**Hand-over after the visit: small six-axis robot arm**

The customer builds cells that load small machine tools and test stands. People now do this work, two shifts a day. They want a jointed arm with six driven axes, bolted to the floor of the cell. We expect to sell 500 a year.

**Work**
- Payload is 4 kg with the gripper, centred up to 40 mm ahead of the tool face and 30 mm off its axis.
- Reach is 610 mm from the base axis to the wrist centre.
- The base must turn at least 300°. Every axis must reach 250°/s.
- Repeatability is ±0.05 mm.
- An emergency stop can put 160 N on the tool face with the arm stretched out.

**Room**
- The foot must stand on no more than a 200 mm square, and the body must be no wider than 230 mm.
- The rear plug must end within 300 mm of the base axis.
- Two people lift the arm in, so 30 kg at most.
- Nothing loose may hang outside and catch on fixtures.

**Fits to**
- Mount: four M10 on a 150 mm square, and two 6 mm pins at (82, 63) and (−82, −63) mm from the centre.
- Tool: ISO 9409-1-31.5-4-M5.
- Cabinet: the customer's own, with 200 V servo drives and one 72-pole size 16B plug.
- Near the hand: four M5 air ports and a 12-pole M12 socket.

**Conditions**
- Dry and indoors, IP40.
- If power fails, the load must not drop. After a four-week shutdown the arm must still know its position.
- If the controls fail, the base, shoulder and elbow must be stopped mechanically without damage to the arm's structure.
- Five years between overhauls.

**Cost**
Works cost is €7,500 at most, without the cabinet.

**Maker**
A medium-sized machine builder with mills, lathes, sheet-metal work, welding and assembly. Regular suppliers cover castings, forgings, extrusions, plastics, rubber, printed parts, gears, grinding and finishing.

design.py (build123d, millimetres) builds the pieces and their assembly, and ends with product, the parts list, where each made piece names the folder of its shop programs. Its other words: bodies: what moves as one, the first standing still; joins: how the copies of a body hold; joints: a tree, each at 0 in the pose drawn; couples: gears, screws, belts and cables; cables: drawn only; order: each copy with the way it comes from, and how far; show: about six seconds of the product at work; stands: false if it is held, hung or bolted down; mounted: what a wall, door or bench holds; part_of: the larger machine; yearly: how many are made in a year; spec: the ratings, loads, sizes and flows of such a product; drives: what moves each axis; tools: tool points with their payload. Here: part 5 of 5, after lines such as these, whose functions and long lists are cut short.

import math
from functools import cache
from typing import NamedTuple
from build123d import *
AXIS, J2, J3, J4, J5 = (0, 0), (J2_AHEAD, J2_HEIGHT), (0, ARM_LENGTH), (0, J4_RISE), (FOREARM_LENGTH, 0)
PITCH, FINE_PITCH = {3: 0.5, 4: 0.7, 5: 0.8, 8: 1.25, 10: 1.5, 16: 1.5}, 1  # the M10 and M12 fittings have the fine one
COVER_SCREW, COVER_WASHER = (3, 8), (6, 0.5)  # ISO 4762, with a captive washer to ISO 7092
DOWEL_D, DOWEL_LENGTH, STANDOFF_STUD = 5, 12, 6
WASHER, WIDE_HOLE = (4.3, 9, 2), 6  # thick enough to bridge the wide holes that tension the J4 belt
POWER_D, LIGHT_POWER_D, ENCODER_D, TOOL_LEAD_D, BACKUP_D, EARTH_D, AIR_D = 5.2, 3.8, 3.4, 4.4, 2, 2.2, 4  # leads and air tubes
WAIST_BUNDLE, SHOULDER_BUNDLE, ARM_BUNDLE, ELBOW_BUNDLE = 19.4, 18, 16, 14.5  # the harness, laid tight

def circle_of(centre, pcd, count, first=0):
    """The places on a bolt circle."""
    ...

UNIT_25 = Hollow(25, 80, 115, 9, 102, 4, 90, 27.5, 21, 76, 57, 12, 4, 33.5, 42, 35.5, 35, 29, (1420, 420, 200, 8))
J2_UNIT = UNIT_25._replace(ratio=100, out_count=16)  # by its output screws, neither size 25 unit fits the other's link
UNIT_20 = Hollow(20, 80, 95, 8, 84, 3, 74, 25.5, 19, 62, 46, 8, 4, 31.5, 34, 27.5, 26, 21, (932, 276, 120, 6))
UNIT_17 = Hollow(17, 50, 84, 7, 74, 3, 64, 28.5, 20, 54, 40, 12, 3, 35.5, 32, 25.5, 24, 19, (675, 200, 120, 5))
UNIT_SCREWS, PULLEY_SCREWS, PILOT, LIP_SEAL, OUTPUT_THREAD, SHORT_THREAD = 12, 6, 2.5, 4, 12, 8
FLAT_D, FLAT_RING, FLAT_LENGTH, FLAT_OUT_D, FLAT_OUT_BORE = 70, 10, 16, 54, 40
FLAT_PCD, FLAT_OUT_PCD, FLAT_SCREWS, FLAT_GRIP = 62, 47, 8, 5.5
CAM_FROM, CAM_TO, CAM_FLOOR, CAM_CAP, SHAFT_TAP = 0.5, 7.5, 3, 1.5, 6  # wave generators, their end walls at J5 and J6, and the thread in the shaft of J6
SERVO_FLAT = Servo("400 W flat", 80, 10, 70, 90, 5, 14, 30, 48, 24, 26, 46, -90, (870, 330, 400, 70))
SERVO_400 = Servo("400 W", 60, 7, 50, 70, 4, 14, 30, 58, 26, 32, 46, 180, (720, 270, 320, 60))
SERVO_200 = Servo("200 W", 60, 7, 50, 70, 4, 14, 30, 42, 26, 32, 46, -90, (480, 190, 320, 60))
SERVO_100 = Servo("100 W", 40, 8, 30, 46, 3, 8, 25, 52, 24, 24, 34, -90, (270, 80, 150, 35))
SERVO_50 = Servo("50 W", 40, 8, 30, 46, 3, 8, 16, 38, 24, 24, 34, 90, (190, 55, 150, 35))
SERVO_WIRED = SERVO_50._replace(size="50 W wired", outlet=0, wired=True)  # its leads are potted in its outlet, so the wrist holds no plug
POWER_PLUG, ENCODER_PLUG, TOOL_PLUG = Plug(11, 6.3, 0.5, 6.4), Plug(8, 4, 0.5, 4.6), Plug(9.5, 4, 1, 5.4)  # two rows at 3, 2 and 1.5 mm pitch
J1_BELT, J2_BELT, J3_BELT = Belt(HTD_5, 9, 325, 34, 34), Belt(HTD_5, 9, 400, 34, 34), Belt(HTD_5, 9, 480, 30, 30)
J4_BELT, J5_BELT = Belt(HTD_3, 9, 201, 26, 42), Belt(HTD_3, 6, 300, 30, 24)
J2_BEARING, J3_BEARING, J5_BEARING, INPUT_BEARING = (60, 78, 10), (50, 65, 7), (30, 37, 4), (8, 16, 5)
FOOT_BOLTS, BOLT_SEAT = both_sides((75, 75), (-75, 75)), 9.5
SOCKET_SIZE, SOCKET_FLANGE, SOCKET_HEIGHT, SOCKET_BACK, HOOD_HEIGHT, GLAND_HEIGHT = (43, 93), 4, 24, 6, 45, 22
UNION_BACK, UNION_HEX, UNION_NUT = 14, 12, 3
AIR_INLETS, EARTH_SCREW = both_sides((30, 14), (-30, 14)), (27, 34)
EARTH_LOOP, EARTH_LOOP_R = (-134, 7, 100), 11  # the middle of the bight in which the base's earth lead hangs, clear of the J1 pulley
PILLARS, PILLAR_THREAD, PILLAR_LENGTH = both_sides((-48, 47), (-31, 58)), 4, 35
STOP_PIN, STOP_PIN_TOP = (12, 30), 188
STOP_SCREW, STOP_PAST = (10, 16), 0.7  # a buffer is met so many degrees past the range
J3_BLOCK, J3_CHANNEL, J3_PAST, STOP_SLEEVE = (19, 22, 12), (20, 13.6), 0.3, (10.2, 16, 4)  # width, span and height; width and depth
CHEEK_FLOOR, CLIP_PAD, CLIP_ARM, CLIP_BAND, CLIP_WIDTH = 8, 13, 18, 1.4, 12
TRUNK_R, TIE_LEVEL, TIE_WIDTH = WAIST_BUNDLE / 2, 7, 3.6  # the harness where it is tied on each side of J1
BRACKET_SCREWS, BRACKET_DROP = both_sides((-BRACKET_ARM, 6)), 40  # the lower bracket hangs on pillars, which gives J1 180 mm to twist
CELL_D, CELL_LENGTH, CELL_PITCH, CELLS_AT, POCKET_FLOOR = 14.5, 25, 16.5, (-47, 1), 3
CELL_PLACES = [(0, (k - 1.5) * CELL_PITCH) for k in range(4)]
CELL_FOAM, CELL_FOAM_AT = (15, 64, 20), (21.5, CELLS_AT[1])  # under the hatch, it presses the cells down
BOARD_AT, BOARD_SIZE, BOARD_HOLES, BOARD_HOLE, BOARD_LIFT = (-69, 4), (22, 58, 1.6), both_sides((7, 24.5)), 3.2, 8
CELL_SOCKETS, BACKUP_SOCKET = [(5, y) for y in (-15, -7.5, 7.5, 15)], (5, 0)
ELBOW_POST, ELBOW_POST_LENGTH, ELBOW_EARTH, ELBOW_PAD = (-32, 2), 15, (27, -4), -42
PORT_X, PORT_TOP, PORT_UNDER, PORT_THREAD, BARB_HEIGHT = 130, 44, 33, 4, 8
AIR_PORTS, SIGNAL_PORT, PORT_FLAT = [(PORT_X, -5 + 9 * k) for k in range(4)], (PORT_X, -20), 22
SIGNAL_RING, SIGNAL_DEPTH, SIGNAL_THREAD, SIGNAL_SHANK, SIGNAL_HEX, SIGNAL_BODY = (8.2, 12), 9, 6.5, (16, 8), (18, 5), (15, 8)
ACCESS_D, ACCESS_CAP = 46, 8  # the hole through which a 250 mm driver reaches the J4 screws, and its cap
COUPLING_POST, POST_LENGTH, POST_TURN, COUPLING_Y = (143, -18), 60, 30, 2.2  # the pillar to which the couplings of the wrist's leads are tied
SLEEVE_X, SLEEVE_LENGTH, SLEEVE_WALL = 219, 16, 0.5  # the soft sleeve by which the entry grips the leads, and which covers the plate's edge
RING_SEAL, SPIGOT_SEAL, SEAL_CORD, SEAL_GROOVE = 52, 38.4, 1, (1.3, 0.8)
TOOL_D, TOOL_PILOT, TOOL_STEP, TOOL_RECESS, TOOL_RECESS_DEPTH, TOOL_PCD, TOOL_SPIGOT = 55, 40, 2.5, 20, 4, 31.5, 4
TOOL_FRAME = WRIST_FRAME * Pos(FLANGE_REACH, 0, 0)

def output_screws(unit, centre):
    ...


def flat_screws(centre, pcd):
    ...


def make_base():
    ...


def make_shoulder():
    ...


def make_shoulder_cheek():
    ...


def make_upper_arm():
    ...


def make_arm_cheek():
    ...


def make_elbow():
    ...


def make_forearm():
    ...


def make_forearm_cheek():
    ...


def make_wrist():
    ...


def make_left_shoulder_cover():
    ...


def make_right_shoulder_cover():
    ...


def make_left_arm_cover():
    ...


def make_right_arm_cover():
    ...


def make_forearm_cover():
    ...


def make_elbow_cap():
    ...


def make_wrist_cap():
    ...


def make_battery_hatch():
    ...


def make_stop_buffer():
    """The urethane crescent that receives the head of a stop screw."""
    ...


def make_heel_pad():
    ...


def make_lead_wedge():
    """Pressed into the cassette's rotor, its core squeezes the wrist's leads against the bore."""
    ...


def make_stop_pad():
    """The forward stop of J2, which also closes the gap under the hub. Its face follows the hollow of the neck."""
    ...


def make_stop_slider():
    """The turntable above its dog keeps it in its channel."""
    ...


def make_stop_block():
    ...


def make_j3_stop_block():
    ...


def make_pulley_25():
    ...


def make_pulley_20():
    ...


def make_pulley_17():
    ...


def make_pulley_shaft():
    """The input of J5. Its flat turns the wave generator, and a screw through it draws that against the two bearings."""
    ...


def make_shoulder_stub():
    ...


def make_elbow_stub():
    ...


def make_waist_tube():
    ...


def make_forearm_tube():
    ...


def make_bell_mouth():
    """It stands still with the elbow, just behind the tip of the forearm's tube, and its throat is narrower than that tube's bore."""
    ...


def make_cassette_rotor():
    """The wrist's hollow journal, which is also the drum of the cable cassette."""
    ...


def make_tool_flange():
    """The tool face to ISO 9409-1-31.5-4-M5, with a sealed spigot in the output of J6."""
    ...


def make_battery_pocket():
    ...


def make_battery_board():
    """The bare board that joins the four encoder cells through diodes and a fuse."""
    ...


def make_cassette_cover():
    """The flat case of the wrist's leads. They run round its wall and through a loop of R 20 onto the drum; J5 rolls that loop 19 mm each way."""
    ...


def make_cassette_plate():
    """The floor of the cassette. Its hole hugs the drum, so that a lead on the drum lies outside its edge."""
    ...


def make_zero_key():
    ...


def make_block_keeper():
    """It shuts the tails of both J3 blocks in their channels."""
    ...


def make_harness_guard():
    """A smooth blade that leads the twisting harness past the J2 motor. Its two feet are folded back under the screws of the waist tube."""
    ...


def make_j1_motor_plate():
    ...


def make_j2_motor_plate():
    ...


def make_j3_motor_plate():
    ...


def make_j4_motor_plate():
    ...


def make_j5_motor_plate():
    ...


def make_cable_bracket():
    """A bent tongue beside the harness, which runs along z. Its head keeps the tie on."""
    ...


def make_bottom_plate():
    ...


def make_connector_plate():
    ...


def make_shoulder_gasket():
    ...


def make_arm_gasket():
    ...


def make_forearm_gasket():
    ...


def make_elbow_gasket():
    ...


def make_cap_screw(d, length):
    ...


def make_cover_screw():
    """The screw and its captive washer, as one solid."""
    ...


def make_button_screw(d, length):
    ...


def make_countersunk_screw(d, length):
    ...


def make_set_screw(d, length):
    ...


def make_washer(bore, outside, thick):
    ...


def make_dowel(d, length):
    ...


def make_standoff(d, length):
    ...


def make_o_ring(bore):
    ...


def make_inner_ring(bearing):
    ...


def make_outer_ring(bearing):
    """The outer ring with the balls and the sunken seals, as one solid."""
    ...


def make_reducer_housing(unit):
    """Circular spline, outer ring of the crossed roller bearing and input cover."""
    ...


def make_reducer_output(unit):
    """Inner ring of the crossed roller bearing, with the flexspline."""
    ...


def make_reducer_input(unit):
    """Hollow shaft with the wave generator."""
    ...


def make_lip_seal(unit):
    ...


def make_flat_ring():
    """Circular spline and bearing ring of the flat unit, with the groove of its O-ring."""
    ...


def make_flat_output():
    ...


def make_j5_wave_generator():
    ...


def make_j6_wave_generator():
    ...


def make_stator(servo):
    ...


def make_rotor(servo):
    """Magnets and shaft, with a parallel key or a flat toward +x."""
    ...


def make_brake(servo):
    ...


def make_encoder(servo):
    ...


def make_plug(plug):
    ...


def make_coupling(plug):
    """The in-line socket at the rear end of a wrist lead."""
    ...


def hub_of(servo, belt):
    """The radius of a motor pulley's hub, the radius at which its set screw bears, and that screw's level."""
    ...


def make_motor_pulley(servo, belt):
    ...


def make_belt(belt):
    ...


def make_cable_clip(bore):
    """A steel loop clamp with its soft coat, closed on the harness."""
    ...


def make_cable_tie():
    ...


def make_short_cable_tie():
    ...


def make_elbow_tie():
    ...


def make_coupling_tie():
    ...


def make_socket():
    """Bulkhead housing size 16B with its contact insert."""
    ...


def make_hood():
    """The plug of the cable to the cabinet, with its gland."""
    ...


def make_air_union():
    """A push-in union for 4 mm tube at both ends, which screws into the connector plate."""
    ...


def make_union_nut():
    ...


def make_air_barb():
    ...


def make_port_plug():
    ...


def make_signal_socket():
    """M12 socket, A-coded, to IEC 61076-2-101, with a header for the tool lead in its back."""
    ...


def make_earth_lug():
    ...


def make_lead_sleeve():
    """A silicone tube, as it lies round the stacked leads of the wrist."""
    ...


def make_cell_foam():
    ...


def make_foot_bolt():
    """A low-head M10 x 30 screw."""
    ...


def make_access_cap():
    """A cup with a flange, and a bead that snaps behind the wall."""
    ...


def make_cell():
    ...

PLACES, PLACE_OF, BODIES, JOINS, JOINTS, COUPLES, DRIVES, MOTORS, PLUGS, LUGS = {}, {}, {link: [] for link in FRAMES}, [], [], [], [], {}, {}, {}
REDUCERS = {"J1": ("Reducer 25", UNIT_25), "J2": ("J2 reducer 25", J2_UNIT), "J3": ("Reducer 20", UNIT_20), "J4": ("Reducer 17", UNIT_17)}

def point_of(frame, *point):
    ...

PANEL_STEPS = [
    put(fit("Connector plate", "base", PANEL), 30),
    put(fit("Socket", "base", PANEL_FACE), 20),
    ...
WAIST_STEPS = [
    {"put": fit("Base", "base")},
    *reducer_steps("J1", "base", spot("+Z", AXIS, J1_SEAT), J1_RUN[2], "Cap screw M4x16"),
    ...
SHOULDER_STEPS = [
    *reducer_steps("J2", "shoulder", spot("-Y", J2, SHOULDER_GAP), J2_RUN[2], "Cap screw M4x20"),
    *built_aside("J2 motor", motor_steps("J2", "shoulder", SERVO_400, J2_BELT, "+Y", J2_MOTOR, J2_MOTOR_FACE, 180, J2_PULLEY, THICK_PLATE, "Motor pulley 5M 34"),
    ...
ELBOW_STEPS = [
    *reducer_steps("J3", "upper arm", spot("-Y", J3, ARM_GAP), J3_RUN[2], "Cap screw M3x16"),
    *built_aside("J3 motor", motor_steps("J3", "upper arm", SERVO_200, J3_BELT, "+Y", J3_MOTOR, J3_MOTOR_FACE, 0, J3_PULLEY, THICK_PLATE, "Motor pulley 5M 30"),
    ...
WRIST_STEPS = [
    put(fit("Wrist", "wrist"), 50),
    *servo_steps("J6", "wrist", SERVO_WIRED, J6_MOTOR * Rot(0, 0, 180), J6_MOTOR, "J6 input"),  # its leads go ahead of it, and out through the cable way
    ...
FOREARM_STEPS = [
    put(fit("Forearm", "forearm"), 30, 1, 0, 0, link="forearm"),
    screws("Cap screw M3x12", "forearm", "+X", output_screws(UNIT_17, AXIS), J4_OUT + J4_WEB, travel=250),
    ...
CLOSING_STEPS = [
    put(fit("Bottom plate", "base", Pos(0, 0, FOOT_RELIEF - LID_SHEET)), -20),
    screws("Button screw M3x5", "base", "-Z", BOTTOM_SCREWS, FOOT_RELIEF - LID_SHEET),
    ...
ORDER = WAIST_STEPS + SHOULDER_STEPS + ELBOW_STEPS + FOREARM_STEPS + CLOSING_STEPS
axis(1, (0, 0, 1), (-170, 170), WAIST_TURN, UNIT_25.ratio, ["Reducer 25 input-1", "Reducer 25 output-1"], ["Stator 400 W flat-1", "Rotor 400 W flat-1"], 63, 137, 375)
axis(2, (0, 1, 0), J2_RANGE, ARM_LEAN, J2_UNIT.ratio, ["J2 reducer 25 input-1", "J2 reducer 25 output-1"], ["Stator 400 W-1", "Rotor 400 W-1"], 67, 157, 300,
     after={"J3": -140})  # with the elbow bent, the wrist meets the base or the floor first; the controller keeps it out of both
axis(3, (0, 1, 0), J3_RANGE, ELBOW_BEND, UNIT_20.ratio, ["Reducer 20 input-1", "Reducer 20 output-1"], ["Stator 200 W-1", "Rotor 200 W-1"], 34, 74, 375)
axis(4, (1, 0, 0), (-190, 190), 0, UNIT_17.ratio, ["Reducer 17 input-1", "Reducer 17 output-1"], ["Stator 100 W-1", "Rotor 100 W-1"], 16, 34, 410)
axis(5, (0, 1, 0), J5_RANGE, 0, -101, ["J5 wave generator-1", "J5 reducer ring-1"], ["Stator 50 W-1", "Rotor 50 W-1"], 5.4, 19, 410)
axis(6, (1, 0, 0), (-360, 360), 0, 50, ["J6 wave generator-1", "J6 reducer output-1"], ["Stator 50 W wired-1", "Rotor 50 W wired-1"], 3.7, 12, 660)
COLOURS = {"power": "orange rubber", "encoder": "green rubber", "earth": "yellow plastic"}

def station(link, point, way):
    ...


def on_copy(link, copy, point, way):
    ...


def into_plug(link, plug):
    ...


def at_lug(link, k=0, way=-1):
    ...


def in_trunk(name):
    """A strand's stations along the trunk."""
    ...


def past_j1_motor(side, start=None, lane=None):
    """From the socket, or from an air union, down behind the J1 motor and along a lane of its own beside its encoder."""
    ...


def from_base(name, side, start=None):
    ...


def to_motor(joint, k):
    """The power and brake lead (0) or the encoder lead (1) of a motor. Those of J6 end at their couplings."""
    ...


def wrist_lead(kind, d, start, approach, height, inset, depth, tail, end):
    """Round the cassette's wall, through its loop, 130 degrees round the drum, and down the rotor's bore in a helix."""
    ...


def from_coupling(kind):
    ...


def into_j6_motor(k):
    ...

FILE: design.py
def earth_leads():
    """The bonding lead is looped, uncut, into a lug on each link up to the forearm. The base has a lead of its own, slack enough to lay the connector plate aside."""
    bond, (x, y, z), r = in_trunk("earth"), EARTH_LOOP, EARTH_LOOP_R
    bight = [station("base", (x, y + r * u, z + r * v), (0, -v, u)) for u, v in ((-1, 0), (0, -1), (1, 0))]
    ways, start, done = [[on_copy("base", "Socket-1", (-4, -36, -SOCKET_BACK), (0, 0, -1)), *bight, at_lug("base")]], past_j1_motor(-1), 0
    for link, passed in (("shoulder", 5), ("upper arm", 15), ("elbow", 20), ("forearm", len(bond))):
        ways.append([*start, *bond[done:passed], at_lug(link)])
        start, done = [at_lug(link, way=1)], passed
    return [{"d": EARTH_D, "finish": COLOURS["earth"], "through": way} for way in ways]


def air_line(k):
    inlet = on_copy("base", f"Air union-{k + 1}", (0, 0, -UNION_BACK), (0, 0, -1))
    outlet = on_copy("forearm", f"Air barb-{k + 1}", (0, 0, BARB_HEIGHT), (0, 0, -1))
    return {"d": AIR_D, "finish": "blue plastic", "through": [*from_base(f"air {k}", math.copysign(1, AIR_INLETS[k][0]), inlet), outlet]}


def on_board(place):
    return on_copy("shoulder", "Battery board-1", (*place, BOARD_SIZE[2]), (0, 0, -1))


def cell_lead(k):
    return {"d": 1.6, "finish": "red plastic", "through": [on_copy("shoulder", f"Encoder cell-{k + 1}", (-CELL_D / 2, 0, CELL_LENGTH - 4), (-1, 0, 0)), on_board(CELL_SOCKETS[k])]}


CABLES = [
    *[to_motor(joint, k) for joint in sorted(MOTORS) for k in (0, 1)],
    wrist_lead("power", LIGHT_POWER_D, from_coupling("Power"), [("forearm", (152, -49.5, -23), (1, 0, 0))], 5.35, 0, -27.8,
               [("wrist", (-4, -26.5, 9.4), (-0.95, 0.3, -0.1))], into_j6_motor(0)),
    wrist_lead("encoder", ENCODER_D, from_coupling("Encoder"), [("forearm", (162, -46.2, -20), (1, 0, -0.25))], 1.75, 0, -24,
               [("wrist", (-4, -22.5, 9), (-0.92, 0, -0.38))], into_j6_motor(1)),
    wrist_lead("earth", EARTH_D, at_lug("forearm", 1, 1), [("forearm", (157, -10, -26), (0.1, -1, 0))], 3.5, 2.3, -21,
               [("wrist", (-4, -21.4, 13), (-0.95, 0.1, 0.3)), ("wrist", (-33, -18, 15), (-1, 0, 0)), ("wrist", (-41, -21, 5), (0, -0.2, -1))], at_lug("wrist")),
    {"d": TOOL_LEAD_D, "finish": "grey rubber", "through": [*from_base("tool", 1), into_plug("forearm", "Tool plug-1")]},
    {"d": BACKUP_D, "finish": "red plastic", "through": [*from_base("backup", -1)[:-2], station("shoulder", (-46, 36, 205), (-1, -0.1, 0.2)), on_board(BACKUP_SOCKET)]},
    *earth_leads(),
    *[air_line(k) for k in range(len(AIR_PORTS))],
    *[cell_lead(k) for k in range(len(CELL_PLACES))],
    {"d": 15, "finish": "black rubber", "through": [on_copy("base", "Hood-1", (0, 0, HOOD_HEIGHT + GLAND_HEIGHT), (0, 0, 1)), station("base", (-420, 0, 7.5), (-1, 0, 0))]},
]


# ======================================================================== Parts list
def made(name, material, finish, **more):
    return {name: {"folder": name.lower().replace(" ", "_"), "material": material, "finish": finish, **more}}


def bought(name, sold_as, material, finish, grams, **more):
    return {name: {"bought": sold_as, "material": material, "finish": finish, "grams": grams, **more}}


def threads(d, places, z0, z1, male=False, fine=False):
    return [{"male": male, "d": d, "pitch": FINE_PITCH if fine else PITCH[d], "from": [x, y, z0], "to": [x, y, z1]} for x, y in places]


def hollow_unit(piece, unit):
    name = f"strain wave reducer, hollow unit {unit.size}, {unit.ratio} to 1, with crossed roller bearing, bore {unit.bore}, output {unit.out_count} x M{unit.out_screw}"
    return {**bought(f"{piece} housing", name, "steel", "blackened steel", unit.grams[0]),
            **bought(f"{piece} output", name, "steel", "steel", unit.grams[1],
                     threads=threads(unit.out_screw, output_screws(unit, AXIS), unit.out_z, unit.out_z - OUTPUT_THREAD)),
            **bought(f"{piece} input", name, "steel", "steel", unit.grams[2],
                     threads=threads(3, circle_of(AXIS, unit.in_pcd, PULLEY_SCREWS), -unit.in_z, SHORT_THREAD - unit.in_z)),
            **bought(f"{piece} lip seal", name, "rubber NBR", "black rubber", unit.grams[3])}


def flat_unit(joint, ratio, **cam):
    name = f"strain wave reducer, flat unit 14 with crossed roller bearing, {ratio} to 1"
    return {**bought(f"{joint} reducer ring", name, "steel", "steel", 190),
            **bought(f"{joint} reducer output", name, "steel", "steel", 95, threads=threads(3, flat_screws(AXIS, FLAT_OUT_PCD), FLAT_LENGTH, FLAT_LENGTH - SHORT_THREAD)),
            **bought(f"{joint} wave generator", name, "steel", "steel", 45, **cam)}


def servo_motor(servo, order="", **shaft):
    name = (f"AC servo motor {servo.size} 200 V, {servo.side} mm flange, {servo.stator + servo.brake + servo.encoder} long, sealed shaft {servo.shaft} x {servo.reach}, "
            f"with 24 V brake and absolute encoder{order}")
    size, (stator, rotor, brake, encoder) = servo.size, servo.grams
    return {**bought(f"Stator {size}", name, "steel", "black paint", stator), **bought(f"Rotor {size}", name, "steel", "steel", rotor, **shaft),
            **bought(f"Brake {size}", name, "steel", "aluminium", brake), **bought(f"Encoder {size}", name, "PBT-GF30", "dark red plastic", encoder)}


def belt_drive(joint, servo, belt, grams):
    pitch, (hub, bears, level) = belt.tooth.pitch, hub_of(servo, belt)
    set_screw = [{"male": False, "d": 3, "pitch": PITCH[3], "from": [hub, 0, level], "to": [bears, 0, level]}]
    return {**bought(f"Motor pulley {pitch}M {belt.driver}", f"flanged timing pulley HTD {pitch}M, {belt.driver} teeth, {belt.width} mm belt, bore {servo.shaft}",
                     "aluminium", "aluminium", grams, threads=set_screw),
            **bought(f"{joint} belt", f"timing belt round-tooth {pitch} mm, {belt.width} wide, endless, {belt.length} long, {belt.length // pitch} teeth",
                     "rubber", "black rubber", round(belt.length * belt.width * pitch / 1200), flexible=True)}


CASTINGS = ["Base", "Shoulder", "Shoulder cheek", "Upper arm", "Arm cheek", "Elbow", "Forearm", "Forearm cheek", "Wrist"]
MOULDINGS = ["Left shoulder cover", "Right shoulder cover", "Left arm cover", "Right arm cover", "Forearm cover", "Elbow cap", "Wrist cap", "Battery hatch"]
STANDARDS = {"Cap screw": "ISO4762", "Button screw": "ISO7380", "Countersunk screw": "ISO10642", "Set screw": "ISO4026"}
THIN_BEARINGS = [("J2", J2_BEARING, 11.4, 60, 40), ("J3", J3_BEARING, 6.1, 31, 21), ("J5", J5_BEARING, 1.1, 5, 3)]
ENTRIES = [
    *[made(name, "aluminium A356", "white paint") for name in CASTINGS],
    *[made(name, "ABS", "white plastic") for name in MOULDINGS],
    *[made(f"{link} gasket", "foam", "white foam") for link in ("Shoulder", "Arm", "Elbow", "Forearm")],
    *[made(f"J{number} motor plate", "mild steel S235", "zinc steel") for number in range(1, 6)],
    *[made(name, "mild steel S235", "zinc steel") for name in ("Bottom plate", "Connector plate", "Cable bracket", "Block keeper")],
    made("Zero key", "mild steel S235", "blackened steel"),
    *[made(name, "aluminium 7075-T6", "aluminium") for name in ("Pulley 25", "Pulley 20", "Pulley 17", "Forearm tube")],
    *[made(name, "steel C45", "blackened steel") for name in ("Pulley shaft", "Shoulder stub", "Elbow stub", "Cassette rotor", "Stop slider")],
    *[made(name, "acetal (POM)", "ivory plastic") for name in ("Waist tube", "Bell mouth", "Battery pocket", "Cassette cover")],
    *[made(name, "stainless steel 304", "stainless steel") for name in ("Tool flange", "Cassette plate", "Harness guard")],
    *[made(name, "TPU", "white plastic") for name in ("Stop buffer", "Stop pad", "Heel pad", "Stop block", "J3 stop block", "Lead wedge")],
    *[hollow_unit(piece, unit) for piece, unit in REDUCERS.values()],
    flat_unit("J5", 100, threads=threads(3, [AXIS], CAM_FROM + CAM_FLOOR, CAM_FROM)), flat_unit("J6", 50),
    *[servo_motor(servo) for servo in (SERVO_FLAT, SERVO_400, SERVO_200, SERVO_100)],
    servo_motor(SERVO_50, "; shaft cut short to order"),
    servo_motor(SERVO_WIRED, "; short tapped shaft and flying leads to order", threads=threads(3, [AXIS], SERVO_WIRED.reach, SERVO_WIRED.reach - SHAFT_TAP)),
    belt_drive("J1", SERVO_FLAT, J1_BELT, 75), belt_drive("J2", SERVO_400, J2_BELT, 75), belt_drive("J3", SERVO_200, J3_BELT, 58),
    belt_drive("J4", SERVO_100, J4_BELT, 16), belt_drive("J5", SERVO_50, J5_BELT, 16),
    *[bought(f"{joint} bearing {ring} ring", "thin section bearing {} x {} x {}, radial, {} kN".format(*sizes, load), "steel", "steel", grams)
      for joint, sizes, load, *masses in THIN_BEARINGS for ring, grams in zip(("outer", "inner"), masses)],
    {f"J5 input bearing {ring} ring": {"bought": "BEARING 688"} for ring in ("outer", "inner")},
    {name: {"bought": name.replace(kind, standard), "finish": "zinc steel"} for name in PLACES for kind, standard in STANDARDS.items() if name.startswith(kind)},
    bought("Cover screw", "socket cap screw M{}x{} with captive washer and dry nylon locking patch".format(*COVER_SCREW), "stainless steel 304", "stainless steel", 0.9,
           threads=threads(COVER_SCREW[0], [AXIS], 0, COVER_WASHER[1] - COVER_SCREW[1], True)),
    {"Dowel": {"bought": f"ISO2338 {DOWEL_D}x{DOWEL_LENGTH}"},
     "Stop screw": {"bought": "ISO4762 M{}x{}".format(*STOP_SCREW), "finish": "zinc steel"},
     "Reducer O-ring": {"bought": f"ORING {RING_SEAL}x{SEAL_CORD}"},
     "Flange O-ring": {"bought": f"ORING {SPIGOT_SEAL}x{SEAL_CORD}"}},
    bought("Washer", "hardened washer {} x {} x {}".format(*WASHER), "steel", "zinc steel", 0.8),
    bought("Stop sleeve", "hardened spacer sleeve {} x {} x {}".format(*STOP_SLEEVE), "steel", "zinc steel", 4),
    bought("Stop pin", "hardened dowel pin {} m6 x {}".format(*STOP_PIN), "steel", "steel", 27),
    *[bought(name, f"{material} spacer pillar M{d} x {length} with stud", material, material, grams,
             threads=threads(d, [AXIS], 0, -STANDOFF_STUD, True) + threads(d, [AXIS], length, length - min(10, length - 2)))
      for name, d, length, material, grams in (("Motor pillar", PILLAR_THREAD, PILLAR_LENGTH, "steel", 11), ("Board standoff", 3, BOARD_LIFT, "brass", 2),
                                               ("Bracket pillar", 3, BRACKET_DROP, "steel", 8), ("Coupling post", 4, POST_LENGTH, "steel", 19),
                                               ("Harness post", 4, ELBOW_POST_LENGTH, "steel", 5))],
    bought("Foot bolt", "floor screw M10 with low socket head, class 10.9", "steel", "zinc steel", 15, hosted=True,
           threads=threads(10, [AXIS], 0, -BOLT_SEAT, True)),
    bought("Power plug", "keyed crimp plug with latch and boot, 2 x 4 poles at 3 mm pitch, 600 V 8.5 A", "PA6", "black plastic", 3),
    bought("Encoder plug", "keyed crimp plug with latch, screened shell and boot, 2 x 4 poles at 2 mm pitch", "brass", "nickel", 3),
    bought("Tool plug", "keyed crimp plug with latch and boot, 2 x 6 poles at 1.5 mm pitch", "PA6", "grey plastic", 2),
    bought("Power coupling", "in-line crimp socket with boot, 2 x 4 poles at 3 mm pitch, 600 V 8.5 A", "PA6", "black plastic", 3),
    bought("Encoder coupling", "in-line crimp socket with screened shell and boot, 2 x 4 poles at 2 mm pitch", "brass", "nickel", 4),
    *[bought(f"Cable clip {bore}", f"cushioned loop clamp {bore} mm, {CLIP_WIDTH} wide, vinyl-dipped steel, with long tab for M5", "steel", "black rubber", 9)
      for bore in (SHOULDER_BUNDLE, ARM_BUNDLE)],
    *[bought(name, f"nylon cable tie {TIE_WIDTH} x {length}", "PA6", "ivory plastic", 0.3, flexible=True)
      for name, length in (("Cable tie", 140), ("Short cable tie", 100), ("Elbow tie", 100), ("Coupling tie", 100))],
    bought("Lead sleeve", f"silicone sleeve, wall {SLEEVE_WALL}, {SLEEVE_LENGTH} long", "silicone", "grey rubber", 0.2),
    bought("Cell foam", "self-adhesive foam strip {} x {} x {}".format(*CELL_FOAM), "foam", "grey foam", 1, flexible=True),
    bought("Socket", "rectangular connector size 16B, 72 poles 250 V 10 A, bulkhead housing with lever clip", "aluminium", "grey paint", 210),
    bought("Hood", "rectangular connector size 16B, 72 poles 250 V 10 A, plug hood with M25 gland", "aluminium", "grey paint", 270),
    bought("Air union", "bulkhead push-in union M10x1, tube 4 mm", "brass", "nickel", 10, threads=threads(10, [AXIS], 0, -UNION_BACK, True, fine=True)),
    bought("Union nut", "bulkhead lock nut M10x1", "brass", "nickel", 1.2, threads=threads(10, [AXIS], 0, UNION_NUT, fine=True)),
    bought("Air barb", "miniature barb fitting M5 with sealing ring, tube 4 x 2.5", "brass", "brass", 2, threads=threads(5, [AXIS], 0, -PORT_THREAD, True)),
    bought("Port plug", "screw plug M5 with sealing ring, hexagon socket 2.5", "steel", "blackened steel", 2, threads=threads(5, [AXIS], 0, -PORT_THREAD, True)),
    bought("Signal socket", "circular panel socket M12, A-coded, 12 poles 30 V 1.5 A, with M16x1.5 shank", "PA6", "black plastic", 8,
           threads=threads(SIGNAL_SHANK[0], [AXIS], 0, -SIGNAL_SHANK[1], True)
           + threads(SIGNAL_RING[1], [AXIS], SIGNAL_BODY[1], SIGNAL_BODY[1] - SIGNAL_THREAD, fine=True)),
    bought("Earth lug", "crimp ring terminal M4, for one or two wires of 1.5 mm2", "copper", "tin", 1),
    bought("Access cap", f"snap-in cap {ACCESS_D} x {ACCESS_CAP}, polyethylene", "HDPE", "white plastic", 2),
    bought("Encoder cell", "lithium thionyl chloride primary cell ER14250 3.6 V with lead and plug", "steel", "purple plastic", 10),
    made("Battery board", "FR4", "green plastic"),
]

if __name__ == "__main__":
    assembly = Compound(children=[
        PLACE_OF["Base-1"] * make_base(),  # Base-1
        PLACE_OF["Shoulder-1"] * make_shoulder(),  # Shoulder-1
        PLACE_OF["Shoulder cheek-1"] * make_shoulder_cheek(),  # Shoulder cheek-1
        PLACE_OF["Upper arm-1"] * make_upper_arm(),  # Upper arm-1
        PLACE_OF["Arm cheek-1"] * make_arm_cheek(),  # Arm cheek-1
        PLACE_OF["Elbow-1"] * make_elbow(),  # Elbow-1
        PLACE_OF["Forearm-1"] * make_forearm(),  # Forearm-1
        PLACE_OF["Forearm cheek-1"] * make_forearm_cheek(),  # Forearm cheek-1
        PLACE_OF["Wrist-1"] * make_wrist(),  # Wrist-1
        PLACE_OF["Left shoulder cover-1"] * make_left_shoulder_cover(),  # Left shoulder cover-1
        PLACE_OF["Right shoulder cover-1"] * make_right_shoulder_cover(),  # Right shoulder cover-1
        PLACE_OF["Left arm cover-1"] * make_left_arm_cover(),  # Left arm cover-1
        PLACE_OF["Right arm cover-1"] * make_right_arm_cover(),  # Right arm cover-1
        *[place * make_forearm_cover() for place in PLACES["Forearm cover"]],  # Forearm cover
        PLACE_OF["Elbow cap-1"] * make_elbow_cap(),  # Elbow cap-1
        PLACE_OF["Wrist cap-1"] * make_wrist_cap(),  # Wrist cap-1
        PLACE_OF["Battery hatch-1"] * make_battery_hatch(),  # Battery hatch-1
        *[place * make_shoulder_gasket() for place in PLACES["Shoulder gasket"]],  # Shoulder gasket
        *[place * make_arm_gasket() for place in PLACES["Arm gasket"]],  # Arm gasket
        PLACE_OF["Elbow gasket-1"] * make_elbow_gasket(),  # Elbow gasket-1
        *[place * make_forearm_gasket() for place in PLACES["Forearm gasket"]],  # Forearm gasket
        PLACE_OF["J1 motor plate-1"] * make_j1_motor_plate(),  # J1 motor plate-1
        PLACE_OF["J2 motor plate-1"] * make_j2_motor_plate(),  # J2 motor plate-1
        PLACE_OF["J3 motor plate-1"] * make_j3_motor_plate(),  # J3 motor plate-1
        PLACE_OF["J4 motor plate-1"] * make_j4_motor_plate(),  # J4 motor plate-1
        PLACE_OF["J5 motor plate-1"] * make_j5_motor_plate(),  # J5 motor plate-1
        PLACE_OF["Bottom plate-1"] * make_bottom_plate(),  # Bottom plate-1
        PLACE_OF["Connector plate-1"] * make_connector_plate(),  # Connector plate-1
        *[place * make_cable_bracket() for place in PLACES["Cable bracket"]],  # Cable bracket
        *[place * make_pulley_25() for place in PLACES["Pulley 25"]],  # Pulley 25
        PLACE_OF["Pulley 20-1"] * make_pulley_20(),  # Pulley 20-1
        PLACE_OF["Pulley 17-1"] * make_pulley_17(),  # Pulley 17-1
        PLACE_OF["Pulley shaft-1"] * make_pulley_shaft(),  # Pulley shaft-1
        PLACE_OF["Shoulder stub-1"] * make_shoulder_stub(),  # Shoulder stub-1
        PLACE_OF["Elbow stub-1"] * make_elbow_stub(),  # Elbow stub-1
        PLACE_OF["Cassette rotor-1"] * make_cassette_rotor(),  # Cassette rotor-1
        PLACE_OF["Waist tube-1"] * make_waist_tube(),  # Waist tube-1
        PLACE_OF["Forearm tube-1"] * make_forearm_tube(),  # Forearm tube-1
        PLACE_OF["Bell mouth-1"] * make_bell_mouth(),  # Bell mouth-1
        PLACE_OF["Battery pocket-1"] * make_battery_pocket(),  # Battery pocket-1
        PLACE_OF["Cassette cover-1"] * make_cassette_cover(),  # Cassette cover-1
        PLACE_OF["Tool flange-1"] * make_tool_flange(),  # Tool flange-1
        PLACE_OF["Cassette plate-1"] * make_cassette_plate(),  # Cassette plate-1
        PLACE_OF["Stop buffer-1"] * make_stop_buffer(),  # Stop buffer-1
        *[place * make_j3_stop_block() for place in PLACES["J3 stop block"]],  # J3 stop block
        PLACE_OF["Zero key-1"] * make_zero_key(),  # Zero key-1
        PLACE_OF["Block keeper-1"] * make_block_keeper(),  # Block keeper-1
        PLACE_OF["Stop pad-1"] * make_stop_pad(),  # Stop pad-1
        *[place * make_heel_pad() for place in PLACES["Heel pad"]],  # Heel pad
        *[place * make_stop_block() for place in PLACES["Stop block"]],  # Stop block
        PLACE_OF["Stop slider-1"] * make_stop_slider(),  # Stop slider-1
        PLACE_OF["Lead wedge-1"] * make_lead_wedge(),  # Lead wedge-1
        PLACE_OF["Harness guard-1"] * make_harness_guard(),  # Harness guard-1
        PLACE_OF["Reducer 25 housing-1"] * make_reducer_housing(UNIT_25),  # Reducer 25 housing-1
        PLACE_OF["Reducer 25 output-1"] * make_reducer_output(UNIT_25),  # Reducer 25 output-1
        PLACE_OF["Reducer 25 input-1"] * make_reducer_input(UNIT_25),  # Reducer 25 input-1
        PLACE_OF["Reducer 25 lip seal-1"] * make_lip_seal(UNIT_25),  # Reducer 25 lip seal-1
        PLACE_OF["J2 reducer 25 housing-1"] * make_reducer_housing(J2_UNIT),  # J2 reducer 25 housing-1
        PLACE_OF["J2 reducer 25 output-1"] * make_reducer_output(J2_UNIT),  # J2 reducer 25 output-1
        PLACE_OF["J2 reducer 25 input-1"] * make_reducer_input(J2_UNIT),  # J2 reducer 25 input-1
        PLACE_OF["J2 reducer 25 lip seal-1"] * make_lip_seal(J2_UNIT),  # J2 reducer 25 lip seal-1
        PLACE_OF["Reducer 20 housing-1"] * make_reducer_housing(UNIT_20),  # Reducer 20 housing-1
        PLACE_OF["Reducer 20 output-1"] * make_reducer_output(UNIT_20),  # Reducer 20 output-1
        PLACE_OF["Reducer 20 input-1"] * make_reducer_input(UNIT_20),  # Reducer 20 input-1
        PLACE_OF["Reducer 20 lip seal-1"] * make_lip_seal(UNIT_20),  # Reducer 20 lip seal-1
        PLACE_OF["Reducer 17 housing-1"] * make_reducer_housing(UNIT_17),  # Reducer 17 housing-1
        PLACE_OF["Reducer 17 output-1"] * make_reducer_output(UNIT_17),  # Reducer 17 output-1
        PLACE_OF["Reducer 17 input-1"] * make_reducer_input(UNIT_17),  # Reducer 17 input-1
        PLACE_OF["Reducer 17 lip seal-1"] * make_lip_seal(UNIT_17),  # Reducer 17 lip seal-1
        PLACE_OF["J5 reducer ring-1"] * make_flat_ring(),  # J5 reducer ring-1
        PLACE_OF["J5 reducer output-1"] * make_flat_output(),  # J5 reducer output-1
        PLACE_OF["J5 wave generator-1"] * make_j5_wave_generator(),  # J5 wave generator-1
        PLACE_OF["J6 reducer ring-1"] * make_flat_ring(),  # J6 reducer ring-1
        PLACE_OF["J6 reducer output-1"] * make_flat_output(),  # J6 reducer output-1
        PLACE_OF["J6 wave generator-1"] * make_j6_wave_generator(),  # J6 wave generator-1
        PLACE_OF["Stator 400 W flat-1"] * make_stator(SERVO_FLAT),  # Stator 400 W flat-1
        PLACE_OF["Rotor 400 W flat-1"] * make_rotor(SERVO_FLAT),  # Rotor 400 W flat-1
        PLACE_OF["Brake 400 W flat-1"] * make_brake(SERVO_FLAT),  # Brake 400 W flat-1
        PLACE_OF["Encoder 400 W flat-1"] * make_encoder(SERVO_FLAT),  # Encoder 400 W flat-1
        PLACE_OF["Stator 400 W-1"] * make_stator(SERVO_400),  # Stator 400 W-1
        PLACE_OF["Rotor 400 W-1"] * make_rotor(SERVO_400),  # Rotor 400 W-1
        PLACE_OF["Brake 400 W-1"] * make_brake(SERVO_400),  # Brake 400 W-1
        PLACE_OF["Encoder 400 W-1"] * make_encoder(SERVO_400),  # Encoder 400 W-1
        PLACE_OF["Stator 200 W-1"] * make_stator(SERVO_200),  # Stator 200 W-1
        PLACE_OF["Rotor 200 W-1"] * make_rotor(SERVO_200),  # Rotor 200 W-1
        PLACE_OF["Brake 200 W-1"] * make_brake(SERVO_200),  # Brake 200 W-1
        PLACE_OF["Encoder 200 W-1"] * make_encoder(SERVO_200),  # Encoder 200 W-1
        PLACE_OF["Stator 100 W-1"] * make_stator(SERVO_100),  # Stator 100 W-1
        PLACE_OF["Rotor 100 W-1"] * make_rotor(SERVO_100),  # Rotor 100 W-1
        PLACE_OF["Brake 100 W-1"] * make_brake(SERVO_100),  # Brake 100 W-1
        PLACE_OF["Encoder 100 W-1"] * make_encoder(SERVO_100),  # Encoder 100 W-1
        PLACE_OF["Stator 50 W-1"] * make_stator(SERVO_50),  # Stator 50 W-1
        PLACE_OF["Rotor 50 W-1"] * make_rotor(SERVO_50),  # Rotor 50 W-1
        PLACE_OF["Brake 50 W-1"] * make_brake(SERVO_50),  # Brake 50 W-1
        PLACE_OF["Encoder 50 W-1"] * make_encoder(SERVO_50),  # Encoder 50 W-1
        PLACE_OF["Stator 50 W wired-1"] * make_stator(SERVO_WIRED),  # Stator 50 W wired-1
        PLACE_OF["Rotor 50 W wired-1"] * make_rotor(SERVO_WIRED),  # Rotor 50 W wired-1
        PLACE_OF["Brake 50 W wired-1"] * make_brake(SERVO_WIRED),  # Brake 50 W wired-1
        PLACE_OF["Encoder 50 W wired-1"] * make_encoder(SERVO_WIRED),  # Encoder 50 W wired-1
        *[place * make_motor_pulley(SERVO_400, J1_BELT) for place in PLACES["Motor pulley 5M 34"]],  # Motor pulley 5M 34
        PLACE_OF["J1 belt-1"] * make_belt(J1_BELT),  # J1 belt-1
        PLACE_OF["J2 belt-1"] * make_belt(J2_BELT),  # J2 belt-1
        PLACE_OF["Motor pulley 5M 30-1"] * make_motor_pulley(SERVO_200, J3_BELT),  # Motor pulley 5M 30-1
        PLACE_OF["J3 belt-1"] * make_belt(J3_BELT),  # J3 belt-1
        PLACE_OF["Motor pulley 3M 26-1"] * make_motor_pulley(SERVO_100, J4_BELT),  # Motor pulley 3M 26-1
        PLACE_OF["J4 belt-1"] * make_belt(J4_BELT),  # J4 belt-1
        PLACE_OF["Motor pulley 3M 30-1"] * make_motor_pulley(SERVO_50, J5_BELT),  # Motor pulley 3M 30-1
        PLACE_OF["J5 belt-1"] * make_belt(J5_BELT),  # J5 belt-1
        PLACE_OF["J2 bearing outer ring-1"] * make_outer_ring(J2_BEARING),  # J2 bearing outer ring-1
        PLACE_OF["J2 bearing inner ring-1"] * make_inner_ring(J2_BEARING),  # J2 bearing inner ring-1
        PLACE_OF["J3 bearing outer ring-1"] * make_outer_ring(J3_BEARING),  # J3 bearing outer ring-1
        PLACE_OF["J3 bearing inner ring-1"] * make_inner_ring(J3_BEARING),  # J3 bearing inner ring-1
        PLACE_OF["J5 bearing outer ring-1"] * make_outer_ring(J5_BEARING),  # J5 bearing outer ring-1
        PLACE_OF["J5 bearing inner ring-1"] * make_inner_ring(J5_BEARING),  # J5 bearing inner ring-1
        *[place * make_outer_ring(INPUT_BEARING) for place in PLACES["J5 input bearing outer ring"]],  # J5 input bearing outer ring
        *[place * make_inner_ring(INPUT_BEARING) for place in PLACES["J5 input bearing inner ring"]],  # J5 input bearing inner ring
        *[place * make_cap_screw(3, 10) for place in PLACES["Cap screw M3x10"]],  # Cap screw M3x10
        *[place * make_cap_screw(4, 16) for place in PLACES["Cap screw M4x16"]],  # Cap screw M4x16
        *[place * make_cap_screw(4, 10) for place in PLACES["Cap screw M4x10"]],  # Cap screw M4x10
        *[place * make_set_screw(3, 5) for place in PLACES["Set screw M3x5"]],  # Set screw M3x5
        *[place * make_cap_screw(4, 12) for place in PLACES["Cap screw M4x12"]],  # Cap screw M4x12
        *[place * make_button_screw(3, 5) for place in PLACES["Button screw M3x5"]],  # Button screw M3x5
        *[place * make_cap_screw(*STOP_SCREW) for place in PLACES["Stop screw"]],  # Stop screw
        *[place * make_button_screw(3, 6) for place in PLACES["Button screw M3x6"]],  # Button screw M3x6
        *[place * make_countersunk_screw(3, 8) for place in PLACES["Countersunk screw M3x8"]],  # Countersunk screw M3x8
        *[place * make_cap_screw(4, 20) for place in PLACES["Cap screw M4x20"]],  # Cap screw M4x20
        *[place * make_cap_screw(5, 16) for place in PLACES["Cap screw M5x16"]],  # Cap screw M5x16
        *[place * make_cap_screw(5, 12) for place in PLACES["Cap screw M5x12"]],  # Cap screw M5x12
        *[place * make_cap_screw(5, 10) for place in PLACES["Cap screw M5x10"]],  # Cap screw M5x10
        *[place * make_cap_screw(3, 16) for place in PLACES["Cap screw M3x16"]],  # Cap screw M3x16
        *[place * make_cap_screw(3, 12) for place in PLACES["Cap screw M3x12"]],  # Cap screw M3x12
        *[place * make_cap_screw(3, 8) for place in PLACES["Cap screw M3x8"]],  # Cap screw M3x8
        PLACE_OF["Cap screw M3x20-1"] * make_cap_screw(3, 20),  # Cap screw M3x20-1
        *[place * make_button_screw(3, 8) for place in PLACES["Button screw M3x8"]],  # Button screw M3x8
        *[place * make_button_screw(4, 8) for place in PLACES["Button screw M4x8"]],  # Button screw M4x8
        PLACE_OF["Button screw M4x5-1"] * make_button_screw(4, 5),  # Button screw M4x5-1
        *[place * make_button_screw(4, 12) for place in PLACES["Button screw M4x12"]],  # Button screw M4x12
        *[place * make_cover_screw() for place in PLACES["Cover screw"]],  # Cover screw
        *[place * make_dowel(DOWEL_D, DOWEL_LENGTH) for place in PLACES["Dowel"]],  # Dowel
        PLACE_OF["Stop pin-1"] * make_dowel(*STOP_PIN),  # Stop pin-1
        *[place * make_o_ring(RING_SEAL) for place in PLACES["Reducer O-ring"]],  # Reducer O-ring
        PLACE_OF["Flange O-ring-1"] * make_o_ring(SPIGOT_SEAL),  # Flange O-ring-1
        *[place * make_washer(*WASHER) for place in PLACES["Washer"]],  # Washer
        PLACE_OF["Stop sleeve-1"] * make_washer(*STOP_SLEEVE),  # Stop sleeve-1
        *[place * make_standoff(PILLAR_THREAD, PILLAR_LENGTH) for place in PLACES["Motor pillar"]],  # Motor pillar
        *[place * make_standoff(3, BOARD_LIFT) for place in PLACES["Board standoff"]],  # Board standoff
        *[place * make_standoff(3, BRACKET_DROP) for place in PLACES["Bracket pillar"]],  # Bracket pillar
        PLACE_OF["Coupling post-1"] * make_standoff(4, POST_LENGTH),  # Coupling post-1
        *[place * make_foot_bolt() for place in PLACES["Foot bolt"]],  # Foot bolt
        *[place * make_plug(POWER_PLUG) for place in PLACES["Power plug"]],  # Power plug
        *[place * make_plug(ENCODER_PLUG) for place in PLACES["Encoder plug"]],  # Encoder plug
        PLACE_OF["Tool plug-1"] * make_plug(TOOL_PLUG),  # Tool plug-1
        PLACE_OF["Power coupling-1"] * make_coupling(POWER_PLUG),  # Power coupling-1
        PLACE_OF["Encoder coupling-1"] * make_coupling(ENCODER_PLUG),  # Encoder coupling-1
        PLACE_OF["Cable clip 18-1"] * make_cable_clip(SHOULDER_BUNDLE),  # Cable clip 18-1
        PLACE_OF["Cable clip 16-1"] * make_cable_clip(ARM_BUNDLE),  # Cable clip 16-1
        *[place * make_elbow_tie() for place in PLACES["Elbow tie"]],  # Elbow tie
        PLACE_OF["Harness post-1"] * make_standoff(4, ELBOW_POST_LENGTH),  # Harness post-1
        *[place * make_cable_tie() for place in PLACES["Cable tie"]],  # Cable tie
        PLACE_OF["Short cable tie-1"] * make_short_cable_tie(),  # Short cable tie-1
        PLACE_OF["Coupling tie-1"] * make_coupling_tie(),  # Coupling tie-1
        PLACE_OF["Socket-1"] * make_socket(),  # Socket-1
        PLACE_OF["Hood-1"] * make_hood(),  # Hood-1
        *[place * make_air_union() for place in PLACES["Air union"]],  # Air union
        *[place * make_union_nut() for place in PLACES["Union nut"]],  # Union nut
        *[place * make_air_barb() for place in PLACES["Air barb"]],  # Air barb
        *[place * make_port_plug() for place in PLACES["Port plug"]],  # Port plug
        PLACE_OF["Signal socket-1"] * make_signal_socket(),  # Signal socket-1
        *[place * make_earth_lug() for place in PLACES["Earth lug"]],  # Earth lug

        PLACE_OF["Lead sleeve-1"] * make_lead_sleeve(),  # Lead sleeve-1
        PLACE_OF["Cell foam-1"] * make_cell_foam(),  # Cell foam-1
        PLACE_OF["Access cap-1"] * make_access_cap(),  # Access cap-1
        *[place * make_cell() for place in PLACES["Encoder cell"]],  # Encoder cell
        PLACE_OF["Battery board-1"] * make_battery_board(),  # Battery board-1
    ])

product = {
    "name": "Six-axis robot arm, 4 kg",
    "yearly": 500,
    "pieces": {name: entry for entries in ENTRIES for name, entry in entries.items()},
    "bodies": BODIES,
    "joins": JOINS,
    "joints": sorted(JOINTS, key=lambda joint: joint["name"]),
    "couples": COUPLES,
    "drives": DRIVES,
    # J5 holds 4 kg with its centre up to 50 mm from the flange (5.1 of 5.4 N m), and 3 kg up to 100 mm.
    "tools": [{"on": "Tool flange-1", "at": point_of(TOOL_FRAME, 0, 0, 0), "payload_kg": 4}],
    # The cabinet (230 V, 10 A) is left out. Every rail comes from it through the black cable, the hood and the 72-pole socket (10 A a pole).
    # Poles in use: 18 phases and 12 for brakes at one end of the insert; 24 for encoders, their 6 screens and 12 for the tool at the other.
    #   In the black cable the power cores and the signal pairs are screened apart. Earth cores and power screens go to the housing's earth contacts.
    # All leads have fine-strand cores with 0.2 mm of ETFE (600 V). The motors' leads are torsion cable: loose cores, a served screen (0.1) and a PTFE sleeve (0.35 or more).
    # Motor rail: six servo drivers, 200 V three-phase. Each feeds its motor through an orange lead and the wide black plug, whose eight places hold
    #   U, V, W, earth with the screen's tail, two empty ones, and the brake pair. The boot's clamp takes the pull.
    #   J1, J2: 400 W, 2.6 A rated, 7.8 A peak.   J3: 200 W, 1.5 A, 4.5 A peak.   6 x 0.5 mm2: 3 x 1.32 + 1.2 = 5.2 mm.
    #   J4: 100 W, 0.9 A, 2.7 A peak.   J5, J6: 50 W, 0.6 A, 1.8 A peak.   6 x 0.2 mm2: 3 x 0.97 + 0.9 = 3.8 mm.
    # Brake rail: 24 V, 2 A. Each driver's brake output lifts one spring brake (0.3 A) through two more cores of the orange lead.
    # Encoder rail: 5 V, 1 A. Each green lead (6 x 0.1 mm2: 3 x 0.83 + 0.9 = 3.4 mm) carries 5 V, 0 V, the backup pair, and the data pair to its
    #   driver's encoder input. Its screen goes through the shell of its narrow metal plug.
    # The leads of J6 belong to its motor from the forearm's couplings on. Their loose cores roll in the cassette at 18 core diameters.
    # Backup rail: 3.6 V, 0.4 mA. Four cells, their red leads, a diode each and one 100 mA fuse on the battery board; its red lead
    #   runs down to the socket, where it is spliced to the backup pair of each green lead.
    # Tool rail: 24 V, 1.5 A and ten signals of the cabinet's inputs and outputs, through the grey lead (12 x 0.14 mm2, 4.4 mm) and its grey plug to the socket on the forearm.
    # Earth: a yellow 1.5 mm2 lead of its own runs from the socket to the forearm, and another on to the wrist: 0.02 ohm in all.
    #   Every link has a lug under a screw of its own, so that none loses its earth when a motor is unplugged or another lug is lifted.
    # Air: four blue 4 mm tubes, 6 bar, from the unions on the base to the ports on the forearm, whose plugs come out for use.
    # Stop: the buttons on cabinet and pendant have the drivers brake the arm. 0.5 s later a safety relay opens two contactors in series
    #   ahead of the motor rail, and drops the brake rail.
    # The arm has no fan, and no sensor but its encoders.
    "cables": CABLES,
    "order": ORDER,
    "show": [{"move": {"J1": -50, "J2": 65, "J3": -15, "J5": 40}, "seconds": 1.2},
             {"move": {"J2": 25, "J3": -25, "J5": 90, "J6": 180}, "seconds": 0.8},
             {"move": {"J1": 40, "J2": 10, "J3": -50, "J4": 170, "J5": -45, "J6": -180}, "seconds": 1.2},
             {"move": {"J1": 125, "J2": 65, "J3": -15, "J4": 0, "J5": 40, "J6": 0}, "seconds": 1.4},
             {"move": {"J1": 0, "J2": 0, "J3": 0, "J5": 0}, "seconds": 1.4}],
    "part_of": "robot cell",
    "stands": False,
    "mounted": ["Base-1"],
    "spec": {"grams": 25000,
             "ip": 40, "volts": 200,
             "loads": [{"on": "Tool flange-1", "newtons": 160, "way": [0, 0, -1]}],  # the payload at 4 g, as in an emergency stop at full reach
             "mates": [["Tool flange-1", f"PCD {TOOL_PCD}"], ["Tool flange-1", "M5"]]},
}
